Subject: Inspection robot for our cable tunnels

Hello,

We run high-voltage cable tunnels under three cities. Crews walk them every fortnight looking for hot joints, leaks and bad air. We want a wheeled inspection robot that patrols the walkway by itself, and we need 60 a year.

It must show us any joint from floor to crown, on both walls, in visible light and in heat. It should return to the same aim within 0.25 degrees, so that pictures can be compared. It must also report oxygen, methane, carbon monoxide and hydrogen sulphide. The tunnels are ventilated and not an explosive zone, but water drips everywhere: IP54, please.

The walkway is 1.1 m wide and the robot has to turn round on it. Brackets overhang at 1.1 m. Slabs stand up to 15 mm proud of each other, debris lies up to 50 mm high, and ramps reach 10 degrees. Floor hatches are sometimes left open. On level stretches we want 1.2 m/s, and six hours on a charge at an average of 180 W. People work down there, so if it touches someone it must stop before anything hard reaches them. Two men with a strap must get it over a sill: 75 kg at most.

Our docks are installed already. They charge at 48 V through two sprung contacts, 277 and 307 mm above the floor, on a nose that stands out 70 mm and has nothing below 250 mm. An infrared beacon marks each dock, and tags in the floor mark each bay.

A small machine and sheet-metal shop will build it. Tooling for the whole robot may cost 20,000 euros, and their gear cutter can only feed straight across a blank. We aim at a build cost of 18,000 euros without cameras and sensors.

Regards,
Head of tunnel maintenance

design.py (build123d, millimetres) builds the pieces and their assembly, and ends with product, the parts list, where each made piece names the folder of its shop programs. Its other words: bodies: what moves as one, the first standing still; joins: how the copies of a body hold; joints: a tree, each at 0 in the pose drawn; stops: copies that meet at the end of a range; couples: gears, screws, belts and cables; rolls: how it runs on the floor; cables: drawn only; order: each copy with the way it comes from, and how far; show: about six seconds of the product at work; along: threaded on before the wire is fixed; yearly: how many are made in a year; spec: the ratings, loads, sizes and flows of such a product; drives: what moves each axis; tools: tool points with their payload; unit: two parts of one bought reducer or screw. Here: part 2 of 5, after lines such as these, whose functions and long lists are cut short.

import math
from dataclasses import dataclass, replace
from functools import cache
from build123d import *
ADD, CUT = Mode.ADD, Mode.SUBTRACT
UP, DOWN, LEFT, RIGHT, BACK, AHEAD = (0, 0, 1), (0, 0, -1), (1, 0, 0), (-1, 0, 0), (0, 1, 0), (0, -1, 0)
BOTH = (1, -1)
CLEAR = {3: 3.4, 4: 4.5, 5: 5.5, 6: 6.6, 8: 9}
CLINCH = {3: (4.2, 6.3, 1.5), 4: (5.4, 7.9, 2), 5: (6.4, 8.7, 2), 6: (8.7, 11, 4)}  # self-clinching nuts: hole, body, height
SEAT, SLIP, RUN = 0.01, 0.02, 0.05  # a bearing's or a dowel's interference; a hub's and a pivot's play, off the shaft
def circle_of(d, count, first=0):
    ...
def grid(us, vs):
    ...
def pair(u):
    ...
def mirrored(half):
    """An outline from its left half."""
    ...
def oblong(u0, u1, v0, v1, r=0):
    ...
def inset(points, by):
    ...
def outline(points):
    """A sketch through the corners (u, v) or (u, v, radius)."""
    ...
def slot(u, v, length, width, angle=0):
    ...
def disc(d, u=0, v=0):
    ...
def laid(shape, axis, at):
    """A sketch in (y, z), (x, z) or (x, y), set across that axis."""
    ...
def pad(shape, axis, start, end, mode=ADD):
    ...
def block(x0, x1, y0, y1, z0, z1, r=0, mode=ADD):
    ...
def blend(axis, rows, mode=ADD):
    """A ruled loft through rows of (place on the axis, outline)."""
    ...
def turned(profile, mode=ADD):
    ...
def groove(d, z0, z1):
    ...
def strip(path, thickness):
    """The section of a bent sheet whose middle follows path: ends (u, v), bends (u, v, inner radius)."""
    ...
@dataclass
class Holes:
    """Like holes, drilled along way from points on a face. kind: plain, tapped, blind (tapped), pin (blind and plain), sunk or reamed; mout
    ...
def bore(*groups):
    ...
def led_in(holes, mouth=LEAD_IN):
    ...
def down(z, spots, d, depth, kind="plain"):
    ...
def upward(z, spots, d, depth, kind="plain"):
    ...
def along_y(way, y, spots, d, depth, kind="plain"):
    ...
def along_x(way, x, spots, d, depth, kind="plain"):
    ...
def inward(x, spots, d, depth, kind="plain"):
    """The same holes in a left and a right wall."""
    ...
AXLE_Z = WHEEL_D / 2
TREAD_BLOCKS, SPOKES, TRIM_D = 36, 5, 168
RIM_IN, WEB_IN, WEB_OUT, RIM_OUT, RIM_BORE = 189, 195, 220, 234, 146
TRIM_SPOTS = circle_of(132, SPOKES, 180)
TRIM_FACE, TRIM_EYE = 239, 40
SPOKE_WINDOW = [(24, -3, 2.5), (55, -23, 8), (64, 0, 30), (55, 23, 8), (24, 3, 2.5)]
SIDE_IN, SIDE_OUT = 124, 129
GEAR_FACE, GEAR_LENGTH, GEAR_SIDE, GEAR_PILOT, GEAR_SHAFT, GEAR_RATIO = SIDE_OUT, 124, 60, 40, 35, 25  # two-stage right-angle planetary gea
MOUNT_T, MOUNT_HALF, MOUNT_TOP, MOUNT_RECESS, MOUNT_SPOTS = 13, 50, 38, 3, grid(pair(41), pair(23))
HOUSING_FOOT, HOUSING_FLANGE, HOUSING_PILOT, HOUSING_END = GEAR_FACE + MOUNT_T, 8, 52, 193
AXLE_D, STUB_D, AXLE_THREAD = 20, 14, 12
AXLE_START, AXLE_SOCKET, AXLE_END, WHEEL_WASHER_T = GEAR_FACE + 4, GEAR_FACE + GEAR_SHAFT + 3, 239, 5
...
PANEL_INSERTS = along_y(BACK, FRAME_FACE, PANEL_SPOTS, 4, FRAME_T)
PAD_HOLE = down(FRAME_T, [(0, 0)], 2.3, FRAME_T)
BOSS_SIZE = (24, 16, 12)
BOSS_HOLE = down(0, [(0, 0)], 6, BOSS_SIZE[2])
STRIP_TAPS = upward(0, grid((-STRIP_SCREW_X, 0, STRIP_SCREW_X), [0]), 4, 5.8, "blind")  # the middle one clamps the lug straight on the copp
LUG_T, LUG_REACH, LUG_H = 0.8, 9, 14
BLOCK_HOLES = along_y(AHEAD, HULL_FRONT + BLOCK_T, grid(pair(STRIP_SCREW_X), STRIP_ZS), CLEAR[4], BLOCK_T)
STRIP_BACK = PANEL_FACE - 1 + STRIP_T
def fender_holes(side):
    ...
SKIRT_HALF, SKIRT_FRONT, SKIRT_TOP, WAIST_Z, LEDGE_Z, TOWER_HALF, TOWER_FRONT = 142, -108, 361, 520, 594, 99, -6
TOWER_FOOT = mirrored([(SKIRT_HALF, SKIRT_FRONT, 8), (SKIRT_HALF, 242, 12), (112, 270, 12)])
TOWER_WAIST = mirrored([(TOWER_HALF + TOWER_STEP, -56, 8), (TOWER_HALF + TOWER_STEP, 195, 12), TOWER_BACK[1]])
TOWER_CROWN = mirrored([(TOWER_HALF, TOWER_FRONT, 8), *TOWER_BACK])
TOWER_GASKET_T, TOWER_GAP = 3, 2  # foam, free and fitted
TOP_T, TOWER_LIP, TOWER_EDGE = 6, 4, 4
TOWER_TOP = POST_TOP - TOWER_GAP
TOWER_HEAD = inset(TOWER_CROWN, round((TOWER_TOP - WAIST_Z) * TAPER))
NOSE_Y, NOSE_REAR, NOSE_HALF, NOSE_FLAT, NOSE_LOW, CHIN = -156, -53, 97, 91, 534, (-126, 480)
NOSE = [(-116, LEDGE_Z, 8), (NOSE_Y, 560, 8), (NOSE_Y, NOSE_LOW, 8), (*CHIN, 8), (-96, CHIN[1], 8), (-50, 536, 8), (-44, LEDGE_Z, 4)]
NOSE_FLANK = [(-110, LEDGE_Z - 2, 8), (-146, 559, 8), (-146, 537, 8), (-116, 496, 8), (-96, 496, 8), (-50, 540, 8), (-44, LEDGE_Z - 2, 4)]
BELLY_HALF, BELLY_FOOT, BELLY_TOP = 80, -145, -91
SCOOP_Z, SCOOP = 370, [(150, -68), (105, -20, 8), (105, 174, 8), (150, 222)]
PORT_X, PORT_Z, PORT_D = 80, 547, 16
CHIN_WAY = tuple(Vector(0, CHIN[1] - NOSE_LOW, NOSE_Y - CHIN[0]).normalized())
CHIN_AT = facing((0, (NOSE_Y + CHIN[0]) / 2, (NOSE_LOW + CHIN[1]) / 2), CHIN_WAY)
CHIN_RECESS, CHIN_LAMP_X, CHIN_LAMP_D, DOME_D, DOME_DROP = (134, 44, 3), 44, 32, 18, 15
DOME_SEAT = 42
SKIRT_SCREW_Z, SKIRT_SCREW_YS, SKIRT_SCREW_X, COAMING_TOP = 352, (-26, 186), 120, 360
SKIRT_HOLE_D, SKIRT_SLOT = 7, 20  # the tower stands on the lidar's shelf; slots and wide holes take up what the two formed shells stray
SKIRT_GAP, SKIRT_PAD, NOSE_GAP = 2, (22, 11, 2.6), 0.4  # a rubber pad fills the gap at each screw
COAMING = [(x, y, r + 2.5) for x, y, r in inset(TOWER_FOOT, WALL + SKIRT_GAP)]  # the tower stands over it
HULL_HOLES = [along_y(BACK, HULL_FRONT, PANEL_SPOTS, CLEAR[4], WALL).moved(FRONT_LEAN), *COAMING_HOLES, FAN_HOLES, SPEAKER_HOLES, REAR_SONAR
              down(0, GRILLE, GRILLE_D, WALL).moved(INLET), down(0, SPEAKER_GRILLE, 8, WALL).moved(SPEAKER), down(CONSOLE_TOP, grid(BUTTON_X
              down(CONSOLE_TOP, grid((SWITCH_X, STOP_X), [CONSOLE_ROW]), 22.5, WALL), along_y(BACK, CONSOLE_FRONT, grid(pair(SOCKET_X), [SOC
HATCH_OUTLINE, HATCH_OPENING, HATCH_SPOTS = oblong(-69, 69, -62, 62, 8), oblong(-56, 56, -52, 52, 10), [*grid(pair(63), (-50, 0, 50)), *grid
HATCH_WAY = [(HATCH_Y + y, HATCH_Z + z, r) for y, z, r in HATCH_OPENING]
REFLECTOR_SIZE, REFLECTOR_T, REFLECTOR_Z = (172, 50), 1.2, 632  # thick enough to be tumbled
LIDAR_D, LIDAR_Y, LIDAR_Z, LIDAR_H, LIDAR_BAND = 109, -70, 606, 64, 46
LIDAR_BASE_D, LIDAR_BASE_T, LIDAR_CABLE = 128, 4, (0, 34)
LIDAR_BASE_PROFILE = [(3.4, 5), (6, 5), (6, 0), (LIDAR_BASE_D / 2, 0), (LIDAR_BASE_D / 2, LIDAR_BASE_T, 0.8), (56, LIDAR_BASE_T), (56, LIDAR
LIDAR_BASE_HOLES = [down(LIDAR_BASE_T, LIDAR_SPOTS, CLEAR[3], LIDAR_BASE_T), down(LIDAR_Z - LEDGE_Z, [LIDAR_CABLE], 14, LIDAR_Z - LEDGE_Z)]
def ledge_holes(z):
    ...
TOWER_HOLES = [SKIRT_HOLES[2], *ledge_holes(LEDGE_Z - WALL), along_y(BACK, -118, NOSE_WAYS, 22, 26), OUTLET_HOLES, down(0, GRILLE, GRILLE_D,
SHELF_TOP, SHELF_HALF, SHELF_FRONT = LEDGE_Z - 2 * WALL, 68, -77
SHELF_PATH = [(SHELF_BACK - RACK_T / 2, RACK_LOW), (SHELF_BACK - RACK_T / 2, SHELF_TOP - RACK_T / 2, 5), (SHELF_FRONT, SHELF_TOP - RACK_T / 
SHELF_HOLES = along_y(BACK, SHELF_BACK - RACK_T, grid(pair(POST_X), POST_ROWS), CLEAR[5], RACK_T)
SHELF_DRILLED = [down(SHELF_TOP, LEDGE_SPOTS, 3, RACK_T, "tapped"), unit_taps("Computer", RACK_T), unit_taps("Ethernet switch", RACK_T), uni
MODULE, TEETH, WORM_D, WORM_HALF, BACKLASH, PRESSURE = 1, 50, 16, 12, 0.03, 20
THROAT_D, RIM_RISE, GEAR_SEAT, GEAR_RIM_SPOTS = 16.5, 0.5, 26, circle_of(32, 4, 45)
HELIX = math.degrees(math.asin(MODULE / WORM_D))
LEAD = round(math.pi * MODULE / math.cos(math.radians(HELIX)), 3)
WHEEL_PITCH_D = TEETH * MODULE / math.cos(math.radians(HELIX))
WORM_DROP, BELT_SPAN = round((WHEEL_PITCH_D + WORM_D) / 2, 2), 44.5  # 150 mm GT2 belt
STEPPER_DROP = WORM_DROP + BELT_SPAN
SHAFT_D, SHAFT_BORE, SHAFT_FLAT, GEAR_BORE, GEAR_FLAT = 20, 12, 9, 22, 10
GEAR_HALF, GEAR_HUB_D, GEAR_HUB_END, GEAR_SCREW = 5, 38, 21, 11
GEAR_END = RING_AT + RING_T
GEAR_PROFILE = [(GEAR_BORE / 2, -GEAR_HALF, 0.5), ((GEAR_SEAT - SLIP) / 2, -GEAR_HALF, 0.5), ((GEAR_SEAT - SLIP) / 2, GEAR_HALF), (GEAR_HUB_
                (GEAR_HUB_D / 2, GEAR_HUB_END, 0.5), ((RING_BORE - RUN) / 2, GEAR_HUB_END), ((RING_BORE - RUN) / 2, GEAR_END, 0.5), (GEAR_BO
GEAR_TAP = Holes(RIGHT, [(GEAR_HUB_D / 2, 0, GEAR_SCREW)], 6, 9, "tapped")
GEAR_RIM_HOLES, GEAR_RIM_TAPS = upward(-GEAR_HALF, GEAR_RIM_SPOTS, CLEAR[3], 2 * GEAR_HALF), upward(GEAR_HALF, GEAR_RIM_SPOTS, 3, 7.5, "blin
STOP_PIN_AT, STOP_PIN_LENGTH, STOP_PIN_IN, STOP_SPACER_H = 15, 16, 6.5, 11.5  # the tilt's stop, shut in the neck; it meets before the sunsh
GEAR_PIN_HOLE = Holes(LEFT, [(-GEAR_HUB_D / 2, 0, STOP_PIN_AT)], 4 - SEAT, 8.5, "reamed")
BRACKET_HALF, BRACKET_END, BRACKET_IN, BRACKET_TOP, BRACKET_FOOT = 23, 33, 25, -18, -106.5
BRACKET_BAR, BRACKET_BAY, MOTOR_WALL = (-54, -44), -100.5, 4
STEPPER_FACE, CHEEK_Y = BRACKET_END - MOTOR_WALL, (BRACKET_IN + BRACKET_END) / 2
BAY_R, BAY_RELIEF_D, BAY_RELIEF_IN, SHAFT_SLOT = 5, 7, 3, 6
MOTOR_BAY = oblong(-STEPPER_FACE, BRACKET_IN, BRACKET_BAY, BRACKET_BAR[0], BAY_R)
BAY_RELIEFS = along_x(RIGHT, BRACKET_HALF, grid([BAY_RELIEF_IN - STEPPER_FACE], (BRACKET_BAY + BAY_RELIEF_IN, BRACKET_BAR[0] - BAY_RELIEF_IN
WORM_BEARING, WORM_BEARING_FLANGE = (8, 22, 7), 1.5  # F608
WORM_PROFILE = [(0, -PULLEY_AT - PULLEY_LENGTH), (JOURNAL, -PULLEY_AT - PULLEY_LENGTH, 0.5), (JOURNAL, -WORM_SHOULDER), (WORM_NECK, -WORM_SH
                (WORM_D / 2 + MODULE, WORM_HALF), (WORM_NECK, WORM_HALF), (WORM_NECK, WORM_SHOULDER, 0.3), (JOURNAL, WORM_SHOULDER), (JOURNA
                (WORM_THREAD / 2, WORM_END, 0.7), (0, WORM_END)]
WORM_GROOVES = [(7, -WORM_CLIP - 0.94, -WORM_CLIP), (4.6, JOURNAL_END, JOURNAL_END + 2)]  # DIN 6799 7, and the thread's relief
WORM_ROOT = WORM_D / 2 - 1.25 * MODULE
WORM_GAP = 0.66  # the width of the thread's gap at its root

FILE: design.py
STEPPER_SIDE, STEPPER_LENGTH, STEPPER_PILOT, STEPPER_SHAFT, STEPPER_SPOTS = 42, 48, 22, 24, grid(pair(15.5), pair(15.5))  # NEMA 17
BAR_Z = sum(BRACKET_BAR) / 2
BRACKET_SEATS = [led_in(along_y((0, -s, 0), s * BRACKET_END, [(0, -WORM_DROP)], WORM_BEARING[1] - SEAT, BRACKET_END - BRACKET_IN), 0.4) for s in BOTH]
BRACKET_MOTOR_HOLES = along_y(BACK, -BRACKET_END, [(x, z - STEPPER_DROP) for x, z in STEPPER_SPOTS], 3.8, MOTOR_WALL)
BRACKET_SIDE_HOLES = along_x(RIGHT, BRACKET_HALF, grid(pair(12), [BAR_Z]), CLEAR[4], 2 * BRACKET_HALF)
BRACKET_HEAD_TAP = along_x(RIGHT, BRACKET_HALF, [(0, BAR_Z)], 3, 8, "blind")
BRACKET_STOP_TAPS = down(BRACKET_TOP, grid([STOP_PIN_AT], pair(CHEEK_Y)), 4, 8, "blind")
BRACKET_FEET, BRACKET_DOWELS = [(-16, 28), (4, 28), (-16, -18)], [(-6, 16), (2, -24)]
BRACKET_FOOT_TAPS = [upward(BRACKET_FOOT, BRACKET_FEET[:2], 4, 7, "blind"), upward(BRACKET_FOOT, BRACKET_FEET[2:], 4, BRACKET_BAY - BRACKET_FOOT, "tapped")]
DOWEL_D, DOWEL_LENGTH, DOWEL_OUT, DOWEL_PLAY = 3, 10, 4, 0.1
BRACKET_DOWEL_HOLES = led_in(upward(BRACKET_FOOT, BRACKET_DOWELS, DOWEL_D + DOWEL_PLAY, BRACKET_BAY - BRACKET_FOOT))
SHIM_T = 0.5  # under the tilt's bracket; its thickness is picked in steps of 0.02 to set the mesh
CAM_D, CAM_T, CAM_FLATS, CAM_THROW, CAM_X = 12, 4, 10, 0.5, 31  # the pan's bracket is pushed against two eccentric stops, which set the mesh, and then clamped

# ---------------------------------------------------------------- pan unit (about the pan axis, z from the floor)

PAN_Y, TILT_Z, NECK_Z = 135, 795, 678
PAN_BEARING, PAN_BEARINGS_AT, PAN_SEAL, PAN_SEAL_AT = (35, 55, 10), (650, 620), (40, 62, 7), 662  # 6907
PAN_FOOT, COLLAR_D, PAN_HOUSING_D = PAN_BEARINGS_AT[1], 86, 112
PAN_GEAR_Z = PAN_FOOT - BRACKET_HALF
SPINDLE_FLANGE, SPINDLE_END, SPINDLE_THREAD_END, SPINDLE_PILOT = NECK_Z - 7, 566, 610, 24
PAN_DRIVE = Plane((0, PAN_Y, PAN_GEAR_Z), x_dir=DOWN, z_dir=BACK).location
PAN_SEAT, PAN_SEAL_SEAT = (PAN_BEARING[1] - SEAT) / 2, (PAN_SEAL[1] - SEAT) / 2
PAN_HOUSING_PROFILE = [(PAN_SEAT, PAN_FOOT, 0.5), (PAN_HOUSING_D / 2, PAN_FOOT, 0.8), (PAN_HOUSING_D / 2, POST_TOP, 0.5), ((COLLAR_D - RUN) / 2, POST_TOP),
                       ((COLLAR_D - RUN) / 2, NECK_Z - 1, 1), (33, NECK_Z - 1), (33, SPINDLE_FLANGE - 1), (PAN_SEAL_SEAT, SPINDLE_FLANGE - 1, 0.8),
                       (PAN_SEAL_SEAT, PAN_SEAL_AT), (PAN_SEAT, PAN_SEAL_AT, 0.8), (PAN_SEAT, PAN_BEARINGS_AT[0]), (25, PAN_BEARINGS_AT[0]), (25, PAN_FOOT + PAN_BEARING[2]), (PAN_SEAT, PAN_FOOT + PAN_BEARING[2])]
SLIP_STUB, SLIP_SEAT, SLIP_SEAT_END = 8, 15, SPINDLE_END + 10  # a soft sleeve turns the slip ring's rotor, and spares its bearings the hanger's error
SPINDLE_PROFILE = [(SLIP_SEAT / 2, SPINDLE_END, 0.5), ((GEAR_BORE - SLIP) / 2, SPINDLE_END, 0.8), ((GEAR_BORE - SLIP) / 2, PAN_GEAR_Z + GEAR_HALF), (13, PAN_GEAR_Z + GEAR_HALF),
                   (13, SPINDLE_THREAD_END), (PAN_BEARING[0] / 2, SPINDLE_THREAD_END, 1.2), (PAN_BEARING[0] / 2, PAN_BEARINGS_AT[0] + PAN_BEARING[2]),
                   (PAN_SEAL[0] / 2, PAN_BEARINGS_AT[0] + PAN_BEARING[2], 0.5), (PAN_SEAL[0] / 2, SPINDLE_FLANGE), (30, SPINDLE_FLANGE, 0.5), (30, NECK_Z, 0.5),
                   ((SPINDLE_PILOT - RUN) / 2, NECK_Z), ((SPINDLE_PILOT - RUN) / 2, NECK_Z + 4, 0.5), (SHAFT_BORE / 2, NECK_Z + 4, 1), (SHAFT_BORE / 2, SLIP_SEAT_END), (SLIP_SEAT / 2, SLIP_SEAT_END)]
SPINDLE_RELIEF = (32.8, PAN_FOOT - 1.5, PAN_FOOT + 1.5)  # M35 x 1.5 for a KM7 locknut, which sets the bearings' play and is held by thread lock
SPINDLE_FLAT = (PAN_GEAR_Z - GEAR_SCREW - 5, PAN_GEAR_Z - GEAR_SCREW + 5)
SPINDLE_SPOTS, PAN_SPOTS = circle_of(49, 4, 45), circle_of(100, 4, 45)
SPINDLE_TAPS = down(NECK_Z, SPINDLE_SPOTS, 5, NECK_Z - SPINDLE_FLANGE, "tapped")
HANGER_T, HANGER_HALF, HANGER_Z, HANGER_SPOTS, SLIP_SPOTS = 2, 23, 556, grid(pair(10), [48]), grid(pair(17.5), [0])
HANGER_PATH = [(55, PAN_FOOT - HANGER_T / 2), (34, PAN_FOOT - HANGER_T / 2, 2), (34, HANGER_Z + HANGER_T / 2, 2), (-18, HANGER_Z + HANGER_T / 2)]
HANGER_HOLES = upward(PAN_FOOT - HANGER_T, HANGER_SPOTS, CLEAR[4], HANGER_T)
HANGER_NUTS = down(HANGER_Z + HANGER_T, SLIP_SPOTS, CLINCH[3][0], HANGER_T)
CAM_TAPS = upward(PAN_FOOT, grid(pair(CAM_X), [BRACKET_TOP + CAM_D / 2]), 3, 7.5, "blind")
PAN_HOUSING_TAPS = [down(POST_TOP, PAN_SPOTS, 6, 13, "blind"), upward(PAN_FOOT, [*HANGER_SPOTS, *[(y, z) for _, y, z in BRACKET_SIDE_HOLES.points]], 4, 11, "blind"), CAM_TAPS]
TOP_POST_HOLES = down(POST_TOP + TOP_T, POST_SPOTS, 6, TOP_T, "sunk")
TOP_PAN_HOLES = down(POST_TOP + TOP_T, [(x, PAN_Y + y) for x, y in PAN_SPOTS], 6, TOP_T, "sunk")

# ---------------------------------------------------------------- head (about the middle of the tilt axis)

HEAD = Pos(0, PAN_Y, TILT_Z)
NECK_HALF, NECK_DEPTH, NECK_WALL, NECK_EDGE = 70, 63, 4, 4
NECK_FOOT, BASE_UNDER = BRACKET_FOOT - SHIM_T, NECK_Z - TILT_Z
NECK_PROFILE = mirrored([(NECK_DEPTH, NECK_FOOT), (NECK_DEPTH, -4, 8), (17, 30, 4), (17, 49, 14)])
BASE_OUTLINE = oblong(-NECK_HALF, NECK_HALF, -NECK_DEPTH, NECK_DEPTH, NECK_EDGE)
NECK_SPOTS, NECK_DOWELS, NECK_COLUMN = grid(pair(NECK_HALF - 7), pair(NECK_DEPTH - 7)), [(s * (NECK_HALF - 16), s * (NECK_DEPTH - 7)) for s in BOTH], (22, 12)
# a cover in the neck's rear opens on the plugs, the shaft's wire slot and the tilt's mesh
NECK_OPENING, NECK_COVER, NECK_COVER_SPOTS = oblong(-45, 45, -90, -22, 10), oblong(-59, 59, -100, -12, 6), grid(pair(53), (-92, -20))
NECK_COVER_T, NECK_GASKET_T, NECK_GASKET_GAP = 2.5, PANEL_GASKET_T, PANEL_GAP  # soft closed-cell foam, which the cover squeezes all round
TILT_BEARING, TILT_BEARING_AT, TILT_SEAL, NECK_BOSS = (SHAFT_D, 37, 9), 55, (25, 40, 5), (52.5, 23)  # 6904
TILT_GEAR_X, TILT_SHAFT_HALF, WIRE_X = -28, 102, 18
TILT_SEAL_AT = TILT_BEARING_AT + TILT_BEARING[2] + 0.5
TILT_DRIVE = HEAD * Pos(TILT_GEAR_X, 0, 0)
POD_X, POD_HALF, POD_FRONT, POD_REAR, POD_LOW, POD_HIGH, POD_EDGE, POD_WALL = 145, 41, -67, 87, -30, 68, 7, 6
POD_SECTION = oblong(-POD_HALF, POD_HALF, POD_LOW, POD_HIGH, POD_EDGE)
POD_ROOM = oblong(POD_WALL - POD_HALF, POD_HALF - POD_WALL, POD_LOW + POD_WALL, POD_HIGH - POD_WALL, 11)
LID_SPOTS = grid(pair(POD_HALF - 5.5), (POD_LOW + 5.5, POD_HIGH - 5.5))
GASKET_T, GASKET_GAP = 1.5, 1.2  # EPDM, free and fitted
LID_T, LENS_Z, PANE_T = 8, 22, 3
CAMERA_PANE, THERMAL_PANE = 50, 40
WIPER_AT, WIPER_LENGTH, WIPER_PARK, WIPER_SWEEP = (13, -16.5), 68, 15, 92
LAMP_Y, LAMP_Z, LAMP_OUT, LAMP_D, LAMP_FRONT, LAMP_REAR = 0, 17, 31, 36, -61, 30
HUB_NOSE, HUB_BOSS, HUB_FLANGE_T, HUB_PILOT, HUB_SCREW = TILT_BEARING_AT + TILT_BEARING[2], 71, 6, 24, 85
HUB_FACE = POD_X - POD_HALF
HUB_SPOTS = circle_of(48, 4, 45)
HUB_PROFILE = [(SHAFT_D / 2, HUB_NOSE, 0.3), (TILT_SEAL[0] / 2, HUB_NOSE, 0.5), (TILT_SEAL[0] / 2, HUB_BOSS), (18, HUB_BOSS, 0.3), (18, HUB_FACE - HUB_FLANGE_T),
               (29, HUB_FACE - HUB_FLANGE_T, 0.5), (29, HUB_FACE, 0.5), ((HUB_PILOT - RUN) / 2, HUB_FACE), ((HUB_PILOT - RUN) / 2, HUB_FACE + 3, 0.4), (SHAFT_D / 2, HUB_FACE + 3, 0.3)]
HUB_HOLES = upward(HUB_FACE - HUB_FLANGE_T, HUB_SPOTS, CLEAR[4], HUB_FLANGE_T)
HUB_TAP = Holes(RIGHT, [(18, 0, HUB_SCREW)], 6, 9, "tapped")
TILT_SEAT, TILT_JOURNAL, TILT_GEAR_SEAT, TILT_COLLAR, TILT_WAIST = (SHAFT_D - SLIP) / 2, (SHAFT_D + SEAT) / 2, (GEAR_BORE - SLIP) / 2, 12.5, 10.5  # radii
TILT_SHAFT_PROFILE = [(SHAFT_BORE / 2, -TILT_SHAFT_HALF, 1), (TILT_SEAT, -TILT_SHAFT_HALF, 0.8), (TILT_SEAT, -HUB_NOSE), (TILT_JOURNAL, -HUB_NOSE), (TILT_JOURNAL, -TILT_BEARING_AT),
                      (TILT_COLLAR, -TILT_BEARING_AT, 0.3), (TILT_COLLAR, TILT_GEAR_X - GEAR_HALF, 0.3), (TILT_GEAR_SEAT, TILT_GEAR_X - GEAR_HALF), (TILT_GEAR_SEAT, TILT_GEAR_X + GEAR_END),
                      (TILT_WAIST, TILT_GEAR_X + GEAR_END + 2), (TILT_WAIST, TILT_BEARING_AT - 3), (TILT_JOURNAL, TILT_BEARING_AT - 1), (TILT_JOURNAL, HUB_NOSE), (TILT_SEAT, HUB_NOSE),
                      (TILT_SEAT, TILT_SHAFT_HALF, 0.8), (SHAFT_BORE / 2, TILT_SHAFT_HALF, 1)]
TILT_FLATS = [(flat, at - 5, at + 5) for flat, at in ((SHAFT_FLAT, -HUB_SCREW), (GEAR_FLAT, TILT_GEAR_X + GEAR_SCREW), (SHAFT_FLAT, HUB_SCREW))]
WIRE_SLOT = (22, 10)
NECK_TAPS = upward(NECK_FOOT, NECK_SPOTS, 4, 11.5, "blind")
NECK_DOWEL_HOLES = led_in(upward(NECK_FOOT, NECK_DOWELS, DOWEL_D + DOWEL_PLAY, DOWEL_OUT + 1.5, "pin"))
NECK_BORES = [*map(led_in, inward(NECK_HALF, [(0, 0)], TILT_SEAL[1] - SEAT, NECK_HALF - TILT_SEAL_AT)), *map(led_in, inward(TILT_SEAL_AT, [(0, 0)], TILT_BEARING[1] - SEAT, TILT_SEAL_AT - TILT_BEARING_AT)),
              *inward(NECK_HALF, [(0, 0)], TILT_BEARING[1] - 4, NECK_HALF - NECK_BOSS[0])]
NECK_COVER_TAPS = along_y(AHEAD, NECK_DEPTH, NECK_COVER_SPOTS, 3, 7.5, "blind")
NECK_COVER_HOLES = along_y(AHEAD, NECK_DEPTH + NECK_GASKET_GAP + NECK_COVER_T, NECK_COVER_SPOTS, 3, NECK_COVER_T, "sunk")
BASE_DOWEL_HOLES = down(NECK_FOOT, [*NECK_DOWELS, *[(TILT_GEAR_X + x, y) for x, y in BRACKET_DOWELS]], DOWEL_D - SEAT, NECK_FOOT - BASE_UNDER, "reamed")
ACCESS_HOLE = down(POST_TOP + TOP_T, [(-math.hypot(*NECK_SPOTS[0]), PAN_Y)], 10, TOP_T)  # the pan brings each neck screw over it
HEAD_BOARD_X = 36
BASE_NECK_HOLES = upward(BASE_UNDER, NECK_SPOTS, 4, NECK_FOOT - BASE_UNDER, "sunk")
BASE_BRACKET_HOLES = upward(BASE_UNDER, [(TILT_GEAR_X + x, y) for x, y in BRACKET_FEET], 4, NECK_FOOT - BASE_UNDER, "sunk")
BASE_SPINDLE_HOLES = down(NECK_FOOT, SPINDLE_SPOTS, 5, NECK_FOOT - BASE_UNDER, "sunk")
BASE_BOARD_TAPS = down(NECK_FOOT, [(HEAD_BOARD_X + x, y) for x, y in board_spots("Head board")], 3, 6, "blind")
POD_LID_TAPS = along_y(AHEAD, POD_REAR, LID_SPOTS, 4, 9, "blind")
SHADE_YS, SHADE_X = (-45, 60), 150
SHADE_T, SHADE_LOW, SHADE_SPACER, SHADE_HALF, SHADE_FRONT, SHADE_REAR = 1.5, 71, 18, 204, -73, 106
SHADE_HIGH = POD_HIGH + SHADE_SPACER + SHADE_T / 2
SHADE_PATH = mirrored([(-SHADE_HALF, 73), (-170, SHADE_HIGH, 30), (-130, SHADE_HIGH, 30), (-88, SHADE_LOW, 30)])
SHADE_HOLES = down(SHADE_HIGH + SHADE_T / 2, grid(pair(SHADE_X), SHADE_YS), CLEAR[4], SHADE_T)
SLED_T, SLED_HALF, SLED_TOP, SLED_FRONT, SLED_SPOTS, CAMERA_SPOTS = 4, 22, -7, -22, grid(pair(14), [14]), grid([0], (-16, 20))  # the sled ends behind the wiper's motor
LID_FACE = POD_REAR + GASKET_GAP
SLED_PATH = [(LID_FACE - SLED_T / 2, 24), (LID_FACE - SLED_T / 2, SLED_TOP - SLED_T / 2, 5), (SLED_FRONT, SLED_TOP - SLED_T / 2)]
SLED_LID_HOLES = along_y(BACK, LID_FACE - SLED_T, SLED_SPOTS, CLEAR[3], SLED_T)
SLED_CAMERA_HOLES = upward(SLED_TOP - SLED_T, CAMERA_SPOTS, CLEAR[3], SLED_T)
LID_HOLES = along_y(AHEAD, LID_FACE + LID_T, LID_SPOTS, 4, LID_T, "sunk")
LID_TAPS = along_y(BACK, LID_FACE, SLED_SPOTS, 3, 4.8, "blind")


def pod_holes(side):
    """What is drilled in a pod's walls: for its hub, its lamp and the shade."""
    return [along_x((side, 0, 0), -side * POD_HALF, HUB_SPOTS, 4, POD_WALL + 2, "tapped"), along_x((side, 0, 0), -side * POD_HALF, [(0, 0)], HUB_PILOT, POD_WALL, "reamed"),
            along_x((-side, 0, 0), side * POD_HALF, [(LAMP_Y, LAMP_Z)], 12, POD_WALL, "tapped"), down(POD_HIGH, grid([side * (SHADE_X - POD_X)], SHADE_YS), 4, POD_WALL, "tapped")]


WIPER_TAP = along_y(BACK, POD_FRONT, [WIPER_AT], 8, POD_WALL, "tapped")


# ================================================================ made pieces: chassis

def make_drive_tray():
    with BuildPart() as tray:
        pad(strip(TRAY_PATH, TRAY_T), "x", -SIDE_IN, SIDE_IN)
        bore(TRAY_NUTS, TRAY_RELEASE_HOLES, along_y(BACK, TRAY_FRONT, [(READER_X, READER_Z), (0, BUMPER_Z)], 10, TRAY_T))
    return tray.part


def make_side_plate():
    with BuildPart() as plate:  # x runs to the rear from the axle, y up
        low, high = TRAY_Z - AXLE_Z, DECK_UNDER - AXLE_Z
        pad([(TRAY_FRONT, low, 5), (TRAY_REAR, low, 5), (TRAY_REAR, high), (TRAY_FRONT, high)], "z", 0, SIDE_OUT - SIDE_IN)
        bore(down(SIDE_OUT - SIDE_IN, [(0, 0)], GEAR_SIDE + 1, SIDE_OUT - SIDE_IN), SIDE_TAPS)
    return plate.part


def make_deck():
    with BuildPart() as deck:
        pad(strip(DECK_PATH, DECK_T), "x", -DECK_HALF, DECK_HALF)
        pad(mirrored([(DECK_HALF, 0), (DECK_HALF, DECK_TOP + 3), (DECK_HALF - ARCH_TAPER, ARCH_UNDER - 3), (DECK_HALF - ARCH_TAPER, HULL_TOP)]), "y", HULL_FRONT, HULL_REAR, Mode.INTERSECT)  # follows the hull's draft
        pad(DECK_WINDOW, "z", DECK_UNDER, DECK_TOP, CUT)
        bore(DECK_SHELL_HOLES, DECK_BUMPER_NUTS, *DECK_NUTS.values(), *DECK_PIVOT, along_y(BACK, DECK_FRONT, [(0, BUMPER_Z)], 8, DECK_T))
    return deck.part


def make_bumper_carrier():
    with BuildPart() as carrier:
        pad(strip(CARRIER_PATH, CARRIER_T), "z", BUMPER_LOW, BUMPER_HIGH)
        bore(*CARRIER_HOLES)
    return carrier.part


def make_caster_beam():
    with BuildPart() as beam:  # about its pivot
        base, flat = CASTER_H - PIVOT_Z, BEAM_WIDTH / 2 - 2 * BEAM_T
        pad(strip(BEAM_PATH, BEAM_T), "x", -BEAM_WEB, BEAM_WEB)
        pad(mirrored([(BEAM_WEB, base), (BEAM_WEB, 0, 4), (20, 18, 10)]), "y", -BEAM_WIDTH, BEAM_WIDTH, Mode.INTERSECT)
        block(-BEAM_HALF, BEAM_HALF, -flat + 0.5, flat - 0.5, base, base + BEAM_T, 6)
        bore(BEAM_HOLES, *BEAM_PIVOT)
    return beam.part


def make_pivot_pin():
    with BuildPart() as pin:
        turned(PIN_PROFILE)
        groove(*PIN_GROOVE)
    return pin.part


def make_gearbox_mount():
    with BuildPart() as mount:  # laid on the side plate in flange sealant
        pad(MOUNT_OUTLINE, "z", 0, MOUNT_T)
        bore(led_in(upward(0, [(0, 0)], GEAR_PILOT, MOUNT_T)), led_in(down(MOUNT_T, [(0, 0)], HOUSING_PILOT, MOUNT_RECESS)), MOUNT_COUNTERBORES, MOUNT_HOLES, MOUNT_FIXINGS, MOUNT_TAPS)
    return mount.part


def make_bearing_housing():
    with BuildPart() as housing:
        turned(HOUSING_PROFILE)
        bore(HOUSING_HOLES)
    return housing.part


def make_axle():
    with BuildPart() as axle:
        turned(AXLE_PROFILE)
        groove(*AXLE_GROOVE)
        groove(*AXLE_RELIEF)
        width, length, middle, floor = WHEEL_KEY
        pad(slot(0, middle, length, width, 90), "y", floor, AXLE_D, CUT)
        block(*pair(SOCKET_KEYWAY[0] / 2), 0, SOCKET_KEYWAY[1], AXLE_START, KEYWAY_END, mode=CUT)
        bore(KEYWAY_RUN_OUT)
    return axle.part


def make_rim():
    with BuildPart() as rim:
        turned(RIM_PROFILE)
        block(-HUB_KEYWAY[0] / 2, HUB_KEYWAY[0] / 2, 0, HUB_KEYWAY[1], WEB_IN, WEB_OUT, mode=CUT)
        bore(RIM_HOLES)
    return rim.part


def make_wheel_trim():
    with BuildPart() as trim:
        edge, eye = TRIM_D / 2, TRIM_EYE / 2
        revolve(laid([(eye, RIM_OUT), (edge, RIM_OUT), (edge, TRIM_FACE, 3), (73, TRIM_FACE, 6), (66, TRIM_FACE - 2, 6), (eye, TRIM_FACE - 1, 1)], "y", 0), Axis.Z)
        for x, y in TRIM_SPOTS:
            pad(disc(11, x, y), "z", WEB_OUT, RIM_OUT)
        for k in range(SPOKES):
            pad(Rot(0, 0, 360 * k / SPOKES) * outline(SPOKE_WINDOW), "z", RIM_OUT, TRIM_FACE, CUT)
        bore(TRIM_INSERTS)
    return trim.part


# ================================================================ made pieces: tower frame

def make_equipment_plate():
    with BuildPart() as plate:
        pad(PLATE_OUTLINE, "z", DECK_TOP, PLATE_TOP)
        for side in BOTH:
            x, y = side * CABLE_SLOT[0], CABLE_SLOT[1]
            block(x - 13, x + 13, y - 16, y + 16, DECK_TOP, PLATE_TOP, 8, CUT)
        bore(PLATE_HOLES, PLATE_POST_HOLES, *PLATE_DRILLED)
    return plate.part


def make_battery_rail():
    with BuildPart() as rail:  # the right one is the left one turned round
        block(RAIL_IN, FENCE_OUT, -RAIL_HALF, RAIL_HALF, 0, FENCE_TOP)
        block(RAIL_IN, FENCE_IN, -RAIL_HALF, RAIL_HALF, RAIL_T, FENCE_TOP, mode=CUT)
        bore(RAIL_HOLES, RAIL_TAPS)
    return rail.part

def make_board_stand():
    with BuildPart() as stand:
        pad(strip(STAND_PATH, STAND_T), "y", STAND_Y - STAND_HALF, STAND_Y + STAND_HALF)
        bore(STAND_HOLES, STAND_STANDOFFS)
    return stand.part


def make_tower_post():
    with BuildPart() as post:
        block(-POST / 2, POST / 2, -POST / 2, POST / 2, 0, POST_LENGTH)
        bore(*POST_TAPS)
    return post.part


def make_lidar_shelf():
    with BuildPart() as shelf:
        pad(strip(SHELF_PATH, RACK_T), "x", -RACK_HALF, RACK_HALF)
        pad(mirrored([(RACK_HALF, RACK_LOW, 6), (RACK_HALF, RACK_HIGH, 10), (SHELF_HALF, 560, 10), (SHELF_HALF, LEDGE_Z)]), "y", SHELF_FRONT, SHELF_BACK, Mode.INTERSECT)
        pad(slot(0, 552, 90, 26), "y", SHELF_BACK - RACK_T, SHELF_BACK, CUT)
        bore(SHELF_HOLES, *SHELF_DRILLED, down(SHELF_TOP, [(LIDAR_CABLE[0], LIDAR_Y + LIDAR_CABLE[1])], 20, RACK_T))
    return shelf.part


def make_electronics_plate():
    with BuildPart() as plate:
        pad(oblong(-RACK_HALF, RACK_HALF, RACK_LOW, RACK_HIGH, 6), "y", RACK_FRONT, RACK_FRONT + RACK_T)
        pad(slot(0, 500, 70, 18), "y", RACK_FRONT, RACK_FRONT + RACK_T, CUT)
        bore(RACK_HOLES, *RACK_DRILLED)
    return plate.part


def board(name):
    with BuildPart() as bare:
        width, length = BOARDS[name]
        block(-width / 2, width / 2, -length / 2, length / 2, 0, BOARD_T)
        bore(down(BOARD_T, board_spots(name), 3.2, BOARD_T))
    return bare.part


def make_power_board():
    return board("Power board")


def make_controller_board():
    return board("Controller board")


def make_head_board():
    return board("Head board")


# ================================================================ made pieces: shells

def drafted(shape, wall, z, start):
    """A loft's row: the outline that holds at start, so far inside it and drawn in by the draft."""
    return z, inset(shape, wall + (z - start) * TAPER)


def hull_body(wall):
    """The hull between its fenders, or with wall the room inside it, which is the forming tool."""
    with BuildPart() as body:
        foot, deck, top = ((z - LEAN_Z) * TAPER for z in (FORMED_FOOT, HULL_TOP, CONSOLE_TOP))
        pad(inset([(HULL_FRONT + foot, FORMED_FOOT), (HULL_REAR - foot, FORMED_FOOT), (HULL_REAR - top, CONSOLE_TOP, 9), (CONSOLE_FRONT + top - deck, CONSOLE_TOP, 9),
                   (CONSOLE_FRONT, HULL_TOP, 6), (HULL_FRONT + deck, HULL_TOP, 6)], wall), "x", -200, 200)
        pad(inset(mirrored([(HULL_HALF - (z - LEAN_Z) * TAPER, z) for z in (100, 420)]), wall), "y", -200, 450, Mode.INTERSECT)
        fillet([e for e in body.edges() if abs(e.center().X) > HULL_HALF - 20 and e.center().Z > FORMED_FOOT + 10], HULL_EDGE - wall)
        blend("z", [drafted(COAMING, wall, z, SKIRT_TOP) for z in (HULL_TOP - 2 * WALL, COAMING_TOP + 2 * WALL - wall)])
        if not wall:
            fillet([e for e in body.edges() if abs(e.center().Z - HULL_TOP) < 0.01 and abs(e.center().X) < SKIRT_HALF and SKIRT_FRONT < e.center().Y < CONSOLE_FRONT - 20], COAMING_EDGE)
    return body.part


def make_hull():
    with BuildPart() as shell:
        add(hull_body(0))
        add(hull_body(WALL), mode=CUT)
        pad(TOWER_FOOT, "z", COAMING_TOP, CONSOLE_TOP, CUT)
        pad(HEM, "x", -200, 200, CUT)
        for side in BOTH:
            pad(oblong(NOTCH_FRONT, NOTCH_REAR, FORMED_FOOT, BEAM_NOTCH), "x", side * 170, side * 200, CUT)
        pad(PANEL_WINDOW, "y", PANEL_FACE, HULL_FRONT + 10, CUT)
        bore(*HULL_HOLES)
    return shell.part


def fender_body(wall):
    """The left fender, or with wall the room inside it."""
    with BuildPart() as body:
        def lowered(shape, by):  # keeps the wall even on the saddle's slope
            return [(y, z - (k == SADDLE) * by, *r) for k, (y, z, *r) in enumerate(shape)]

        edge = [(FENDER_EDGE + wall / 6, wall, wall / 6), (1.5 + 0.7 * wall, 1.5 + 0.7 * wall, wall / 15), (wall, FENDER_EDGE + wall / 6, 0)]
        blend("x", [*[(x, inset(lowered(FENDER_ROOT, wall / 5), wall - (FENDER_X - FENDER_EDGE - x) * TAPER)) for x in (HULL_HALF - 8 - wall, HULL_HALF - 1)],
                    *[(FENDER_X - back, inset(lowered(FENDER_FACE, drop), by)) for back, by, drop in edge]])
        pad(disc(2 * WELL_R + 11, 0, AXLE_Z), "x", 0, FENDER_X, CUT)
        revolve(Pos(0, 0, AXLE_Z) * laid(inset(WELL_LIP, wall), "z", 0), Axis((0, 0, AXLE_Z), LEFT))
        pad([(160, -100), (240, -100), (240, FORMED_FOOT + 6 - wall), (160, FORMED_FOOT + 2 - wall)], "y", -200, 500, CUT)
    return body.part


@cache
def make_left_fender():
    with BuildPart() as shell:
        add(fender_body(0))
        add(fender_body(WALL), mode=CUT)
        block(0, HULL_HALF + BOND, -200, 500, 0, 400, mode=CUT)
        extrude(HEM_PLACE * laid(oblong(0, 300, -100, 700), "z", 0), -100, mode=CUT)
        bore(*fender_holes(1))
    return shell.part


def make_right_fender():
    with BuildPart() as shell:
        add(make_left_fender())
        mirror(about=Plane.YZ, mode=Mode.REPLACE)
    return shell.part


def make_panel_frame():
    with BuildPart() as frame:  # bonded behind the hull's front
        pad(oblong(-FRAME_HALF, FRAME_HALF, PANEL_LOW, PANEL_HIGH, 4), "y", FRAME_FACE, FRAME_FACE + FRAME_T)
        pad(PANEL_WINDOW, "y", FRAME_FACE, FRAME_FACE + FRAME_T, CUT)
        bore(PANEL_INSERTS)
    return frame.part


def make_insert_block():
    with BuildPart() as boss:  # bonded into the hull
        block(*pair(BOSS_SIZE[0] / 2), *pair(BOSS_SIZE[1] / 2), -BOSS_SIZE[2], 0)
        bore(BOSS_HOLE)
    return boss.part


def make_screw_pad():
    with BuildPart() as boss:  # bonded into a shell behind each tapping screw
        pad(disc(PAD_D), "z", 0, FRAME_T)
        bore(PAD_HOLE)
    return boss.part


def make_antenna_doubler():
    with BuildPart() as plate:  # bonded under a fender's shoulder, from wall to wall
        block(*pair(DOUBLER_SIZE[0] / 2), *pair(DOUBLER_SIZE[1] / 2), 0, FRAME_T, 3)
        bore(down(FRAME_T, [(0, 0)], 16.5, FRAME_T))
    return plate.part


def make_side_seal():
    with BuildPart() as seal:  # x runs to the rear, y up
        pad(strip(SEAL_PATH, SEAL_WIDTH), "z", 0, SEAL_T)
    return seal.part


def make_panel_gasket():
    with BuildPart() as gasket:
        pad(oblong(-PANEL_HALF, PANEL_HALF, PANEL_LOW, PANEL_HIGH, 14), "y", HULL_FRONT, HULL_FRONT + PANEL_GASKET_T)
        pad(PANEL_WINDOW, "y", HULL_FRONT, HULL_FRONT + PANEL_GASKET_T, CUT)
        bore(along_y(BACK, HULL_FRONT, PANEL_SPOTS, 3.2, PANEL_GASKET_T))
    return gasket.part


def belly(front):
    return [(BELLY_HALF, -36), (BELLY_HALF, front, 12), (0, front - 7, 400), (-BELLY_HALF, front, 12), (-BELLY_HALF, -36)]


def tower_body(wall, rounded=True):
    """The tower's outer body, or with wall the room inside it, which is the forming tool."""
    with BuildPart() as body:
        low, ledge = HULL_TOP - 5 - wall, LEDGE_Z - WALL - wall
        lean = (BELLY_TOP - BELLY_FOOT) / (LEDGE_Z - HULL_TOP)
        blend("z", [*[drafted(TOWER_FOOT, wall, z, SKIRT_TOP) for z in (low, SKIRT_TOP - wall / 7)], *[drafted(TOWER_WAIST, wall, z, WAIST_Z) for z in (WAIST_Z - wall / 7, ledge)]])
        blend("z", [drafted(belly(BELLY_FOOT + lean * (z - HULL_TOP)), wall, z, HULL_TOP) for z in (low, ledge)])
        if rounded:
            fillet([e for e in body.edges() if e.bounding_box().min.Z > ledge - 0.01], TOWER_EDGE - wall)
        blend("z", [drafted(TOWER_CROWN, wall, z, WAIST_Z) for z in (LEDGE_Z - 20, TOWER_TOP + 10 + wall)])
        for side in BOTH:
            scoop = [(side * x, *rest) for x, *rest in SCOOP]
            blend("z", [(z, inset(scoop, -wall - (z - SCOOP_Z) * TAPER)) for z in (SCOOP_Z - wall, WAIST_Z)], CUT)
        if not wall:
            fillet([e for e in body.edges() if abs(e.center().Z - SCOOP_Z) < 0.01 and abs(e.center().X) > SKIRT_HALF - 5], WALL - 0.5)
    return body.part


def make_tower_shell():
    with BuildPart() as shell:
        add(tower_body(0))
        add(tower_body(WALL), mode=CUT)
        block(-200, 200, -200, 300, HULL_TOP + SEAM, TOWER_TOP, mode=Mode.INTERSECT)
        for y in SKIRT_SCREW_YS:
            for side in BOTH:
                pad(slot(y, SKIRT_SCREW_Z, SKIRT_SLOT, SKIRT_HOLE_D), "x", side * (SKIRT_HALF - 2 * WALL), side * (SKIRT_HALF + WALL), CUT)
        pad(HATCH_WAY, "x", -SCOOP[1][0] - 1, 3 * WALL - SCOOP[1][0], CUT)
        bore(*TOWER_HOLES)
    return shell.part


def nose_body(wall):
    with BuildPart() as body:
        nose, flank, flat, half = inset(NOSE, wall), inset(NOSE_FLANK, wall), NOSE_FLAT - wall / 2, NOSE_HALF - wall
        blend("x", [(-half, flank), (-flat, nose), (flat, nose), (half, flank)])
        blend("z", [(562, disc(LIDAR_BASE_D + 30 - 2 * wall, 0, LIDAR_Y)), (LEDGE_Z - wall, disc(LIDAR_BASE_D + 2 - 2 * wall, 0, LIDAR_Y))])
    return body.part


def make_tower_nose():
    with BuildPart() as shell:
        add(nose_body(0))
        add(nose_body(WALL), mode=CUT)
        block(-100, 100, NOSE_REAR, 20, 400, 600, mode=CUT)
        block(-NOSE_HALF, NOSE_HALF, -100, TOWER_FRONT + 1, LEDGE_Z - WALL, LEDGE_Z, 3)
        # recess in the chin, for the lamps and the dome camera
        length, width, depth = CHIN_RECESS
        into = Vector(CHIN_WAY) * -1
        extrude(CHIN_AT * Pos(0, 0, -1) * slot(0, 0, length + 2 * WALL, width + 2 * WALL), depth + WALL - 1, dir=into)
        extrude(CHIN_AT * Pos(0, 0, -1) * disc(DOME_SEAT + 2 * WALL, 0, -DOME_DROP), depth + WALL - 1, dir=into)
        extrude(CHIN_AT * slot(0, 0, length, width), depth, dir=into, mode=CUT)
        extrude(CHIN_AT * disc(DOME_SEAT, 0, -DOME_DROP), depth, dir=into, mode=CUT)
        for x, y, d in ((CHIN_LAMP_X, 0, CHIN_LAMP_D), (-CHIN_LAMP_X, 0, CHIN_LAMP_D), (0, -DOME_DROP, DOME_D)):
            extrude(CHIN_AT * disc(d + 0.4, x, y), depth + WALL + 1, dir=into, mode=CUT)
        add(Pos(0, -NOSE_GAP, BOND) * tower_body(0, rounded=False), mode=CUT)
        bore(along_y(BACK, NOSE_Y, grid(pair(PORT_X), [PORT_Z]), PORT_D - 3.6, WALL + 1), *ledge_holes(LEDGE_Z))
    return shell.part


def make_tower_gasket():
    with BuildPart() as gasket:
        pad(TOWER_HEAD, "z", TOWER_TOP, TOWER_TOP + TOWER_GASKET_T)
        pad(inset(TOWER_HEAD, TOWER_LIP), "z", TOWER_TOP, TOWER_TOP + TOWER_GASKET_T, CUT)
    return gasket.part


def make_skirt_gasket():
    with BuildPart() as gasket:  # in the seam under the tower
        for shape in (TOWER_FOOT, belly(BELLY_FOOT)):
            pad(shape, "z", HULL_TOP, HULL_TOP + TOWER_GASKET_T)
        pad(inset(TOWER_FOOT, TOWER_LIP), "z", HULL_TOP, HULL_TOP + TOWER_GASKET_T, CUT)
    return gasket.part


def make_tower_hatch():
    with BuildPart() as cover:
        pad(HATCH_OUTLINE, "z", PANEL_GAP, PANEL_GAP + COVER_T)
        bore(upward(PANEL_GAP, HATCH_SPOTS, 3.2, COVER_T))
    return cover.part


def make_hatch_gasket():
    with BuildPart() as gasket:
        pad(HATCH_OUTLINE, "z", 0, PANEL_GASKET_T)
        pad(HATCH_OPENING, "z", 0, PANEL_GASKET_T, CUT)
        bore(upward(0, HATCH_SPOTS, 3.2, PANEL_GASKET_T))
    return gasket.part


def make_front_panel():
    with BuildPart() as panel:
        pad(oblong(-PANEL_HALF, PANEL_HALF, PANEL_LOW, PANEL_HIGH, 14), "y", PANEL_FACE, HULL_FRONT)
        for z in STRIP_ZS:
            pad(slot(0, z, STRIP_SIZE[0] + 3.4, STRIP_SIZE[1] + 3.4), "y", PANEL_FACE, HULL_FRONT, CUT)
        for x in pair(DOCK_EYE_X):
            pad(slot(x, DOCK_EYE_Z, DOCK_EYE_SIZE[0] + 0.3, DOCK_EYE_SIZE[1] + 0.3), "y", PANEL_FACE, HULL_FRONT, CUT)
        bore(PANEL_HOLES, PANEL_STUDS, along_y(BACK, PANEL_FACE, grid(pair(SONAR_X), [SONAR_Z]), SONAR_D + 0.2, PANEL_T),
             along_y(BACK, PANEL_FACE, [(0, BEACON_Z)], BEACON_D + 0.2, PANEL_T))
    return panel.part


def make_contact_block():
    with BuildPart() as holder:  # insulates the charging strips from the panel
        length, width = STRIP_SIZE
        pad(oblong(-96, 96, 259, 322.5, 5), "y", HULL_FRONT, HULL_FRONT + BLOCK_EAR_T)
        for z in STRIP_ZS:
            pad(slot(0, z, length + 7, width + 6), "y", HULL_FRONT, HULL_FRONT + BLOCK_T)
            pad(slot(0, z, length + 2.8, width + 2.8), "y", PANEL_FACE, HULL_FRONT)
            pad(slot(0, z, length + 0.4, width + 0.4), "y", PANEL_FACE, STRIP_BACK, CUT)
            pad(slot(LUG_REACH / 2, z, LUG_REACH + 12, 12), "y", STRIP_BACK, HULL_FRONT + BLOCK_T, CUT)
        bore(BLOCK_HOLES, along_y(BACK, HULL_FRONT, STUD_SPOTS, CLEAR[3] + 0.2, BLOCK_EAR_T))
    return holder.part


def make_charging_strip():
    with BuildPart() as contact:
        pad(slot(0, 0, *STRIP_SIZE), "z", 0, STRIP_T)
        bore(STRIP_TAPS)
    return contact.part


def make_fender_cover():
    with BuildPart() as cover:
        pad(FENDER_COVER, "z", 0, COVER_T)
        bore(down(COVER_T, COVER_SPOTS, 3.2, COVER_T))
    return cover.part


def make_reflector():
    with BuildPart() as plate:
        block(*pair(REFLECTOR_SIZE[0] / 2), *pair(REFLECTOR_SIZE[1] / 2), 0, REFLECTOR_T, 2)
    return plate.part


def make_lidar_base():
    with BuildPart() as base:  # a ring of neutral silicone on each face seals the cable's way
        turned(LIDAR_BASE_PROFILE)
        bore(*LIDAR_BASE_HOLES)
    return base.part


def make_lidar_cap():
    with BuildPart() as cap:
        inner = LIDAR_D / 2 + 0.3
        revolve(laid([(0, 0), (inner, 0), (inner, -4), (inner + 3.7, -4, 1), (inner + 3.7, 3, 3), (0, 5)], "y", 0), Axis.Z)
    return cap.part


# ================================================================ made pieces: pan and tilt

def make_top_plate():
    with BuildPart() as plate:
        pad(TOWER_HEAD, "z", POST_TOP, POST_TOP + TOP_T)
        bore(down(POST_TOP + TOP_T, [(0, PAN_Y)], COLLAR_D + 0.6, TOP_T), TOP_POST_HOLES, TOP_PAN_HOLES, ACCESS_HOLE)
    return plate.part


def make_pan_housing():
    with BuildPart() as housing:  # its shoulder is laid under the top plate in flange sealant
        turned(PAN_HOUSING_PROFILE)
        bore(*PAN_HOUSING_TAPS)
    return housing.part


def make_pan_spindle():
    with BuildPart() as spindle:
        turned(SPINDLE_PROFILE)
        groove(*SPINDLE_RELIEF)
        block(-SHAFT_D, SHAFT_D, -SHAFT_D, -GEAR_FLAT, *SPINDLE_FLAT, mode=CUT)
        bore(SPINDLE_TAPS)
    return spindle.part


def make_slip_ring_hanger():
    with BuildPart() as hanger:
        pad(strip(HANGER_PATH, HANGER_T), "x", -HANGER_HALF, HANGER_HALF)
        bore(HANGER_HOLES, HANGER_NUTS, upward(HANGER_Z, [(0, 0)], 22.5, HANGER_T))
    return hanger.part


def make_worm():
    with BuildPart() as worm:
        turned(WORM_PROFILE)
        for clip in WORM_GROOVES:
            groove(*clip)
        top = WORM_D / 2 + MODULE + 0.2
        flare = WORM_GAP / 2 + (top - WORM_ROOT) * math.tan(math.radians(PRESSURE))
        gap = laid([(WORM_ROOT, -WORM_GAP / 2), (top, -flare), (top, flare), (WORM_ROOT, WORM_GAP / 2)], "y", 0)
        with BuildPart(mode=Mode.PRIVATE) as one_turn:
            sweep(gap, path=Edge.make_helix(LEAD, LEAD, WORM_D / 2), is_frenet=True)
        for k in range(-5, 5):
            add(Pos(0, 0, k * LEAD) * Rot(0, 0, -90) * one_turn.part, mode=CUT)
    return worm.part


def throat(z):
    """How far the teeth rise round the worm, so far from the wheel's middle."""
    return THROAT_D / 2 - math.sqrt(THROAT_D ** 2 / 4 - z ** 2)


def tooth_ring(z):
    """The worm wheel's involute teeth, so far from its middle."""
    pitch_r, slope = WHEEL_PITCH_D / 2, math.tan(math.radians(PRESSURE))
    base_r, turn = pitch_r * math.cos(math.radians(PRESSURE)), z * math.tan(math.radians(HELIX)) / pitch_r
    involute = lambda r: math.tan(a := math.acos(base_r / r)) - a
    half = lambda r: (math.pi * MODULE / 2 + 2 * throat(z) * slope - BACKLASH) / WHEEL_PITCH_D + involute(pitch_r) - involute(r)
    root, tip = pitch_r - 1.35 * MODULE + throat(z), pitch_r + MODULE + min(throat(z), RIM_RISE)
    flank = lambda k, s: [(r * math.cos(a := turn + 2 * math.pi * k / TEETH + s * half(r)), r * math.sin(a)) for r in (root, (root + tip) / 2, tip)]
    with BuildSketch() as teeth:
        with BuildLine():
            for k in range(TEETH):
                rising, falling = flank(k, -1), flank(k, 1)[::-1]
                ThreePointArc(*rising)
                Line(rising[-1], falling[0])
                ThreePointArc(*falling)
                Line(falling[-1], flank(k + 1, -1)[0])
        make_face()
    return teeth.sketch


def make_worm_wheel():
    with BuildPart() as wheel:
        loft([laid(tooth_ring(z), "z", z) for z in (GEAR_HALF * k / 2 for k in range(-2, 3))])
        pad(disc(GEAR_SEAT), "z", -GEAR_HALF, GEAR_HALF, CUT)
        bore(GEAR_RIM_HOLES)
    return wheel.part


def make_gear_hub():
    with BuildPart() as hub:
        turned(GEAR_PROFILE)
        bore(GEAR_TAP, GEAR_PIN_HOLE, GEAR_RIM_TAPS)
    return hub.part


def make_worm_bracket():
    with BuildPart() as bracket:
        block(-BRACKET_HALF, BRACKET_HALF, -BRACKET_END, BRACKET_END, BRACKET_FOOT, BRACKET_TOP)
        block(-BRACKET_HALF, BRACKET_HALF, -BRACKET_IN, BRACKET_IN, BRACKET_BAR[1], BRACKET_TOP, mode=CUT)
        pad(MOTOR_BAY, "x", -BRACKET_HALF, BRACKET_HALF, CUT)
        block(0, BRACKET_HALF, -BRACKET_END, -STEPPER_FACE, -STEPPER_DROP - SHAFT_SLOT / 2, -STEPPER_DROP + SHAFT_SLOT / 2, mode=CUT)
        pad(disc(WORM_BEARING[1] - SEAT, 0, -WORM_DROP), "y", -BRACKET_END, BRACKET_END, CUT)
        bore(*BRACKET_SEATS, along_y(BACK, -BRACKET_END, [(0, -STEPPER_DROP)], STEPPER_PILOT + 1, MOTOR_WALL), BRACKET_MOTOR_HOLES, BRACKET_SIDE_HOLES, BRACKET_HEAD_TAP, *BRACKET_FOOT_TAPS,
             BRACKET_STOP_TAPS, BRACKET_DOWEL_HOLES, BAY_RELIEFS)
    return bracket.part


def make_bracket_shim():
    with BuildPart() as shim:
        block(-BRACKET_HALF, BRACKET_HALF, -BRACKET_END, BRACKET_END, NECK_FOOT, BRACKET_FOOT, 2)
        bore(upward(NECK_FOOT, BRACKET_FEET, CLEAR[4], SHIM_T), upward(NECK_FOOT, BRACKET_DOWELS, CLEAR[3], SHIM_T))
    return shim.part

def make_mesh_cam():
    with BuildPart() as cam:  # about its screw
        pad(disc(CAM_D, CAM_THROW, 0), "z", 0, CAM_T)
        block(CAM_THROW - CAM_FLATS / 2, CAM_THROW + CAM_FLATS / 2, -CAM_D, CAM_D, 0, CAM_T, mode=Mode.INTERSECT)
        bore(down(CAM_T, [(0, 0)], 3.2, CAM_T))
    return cam.part


def make_neck_base():
    with BuildPart() as base:
        pad(BASE_OUTLINE, "z", BASE_UNDER, NECK_FOOT)
        bore(led_in(upward(BASE_UNDER, [(0, 0)], SPINDLE_PILOT, NECK_FOOT - BASE_UNDER)), BASE_NECK_HOLES, BASE_BRACKET_HOLES, BASE_SPINDLE_HOLES, BASE_BOARD_TAPS, BASE_DOWEL_HOLES)
    return base.part


def neck_body(stock=0):
    with BuildPart() as body:
        pad([(y, z - stock * (z == NECK_FOOT), *r) for y, z, *r in NECK_PROFILE], "x", -NECK_HALF, NECK_HALF)
        pad(BASE_OUTLINE, "z", NECK_FOOT - stock, 60, Mode.INTERSECT)
    return body.part


def neck_room(stock=0):
    with BuildPart() as room:
        low, x, y = NECK_FOOT - stock, NECK_HALF - NECK_WALL, NECK_DEPTH - NECK_WALL
        pad([(u, low if v < NECK_FOOT + 10 else v, r) for u, v, r in inset(NECK_PROFILE, NECK_WALL)], "x", -x, x)
        near_x, near_y = NECK_HALF - NECK_COLUMN[0], NECK_DEPTH - NECK_COLUMN[1]
        half = [(near_x, -y, 2), (near_x, -near_y, 4), (x, -near_y, 2), (x, near_y, 2), (near_x, near_y, 4), (near_x, y, 2)]
        pad(mirrored(half), "z", low, 60, Mode.INTERSECT)
        face, r = NECK_BOSS
        for side in BOTH:
            pad([(-r, -r, r - 0.5), (r, -r, r - 0.5), (r, 60), (-r, 60)], "x", side * face, side * NECK_HALF, CUT)
    return room.part
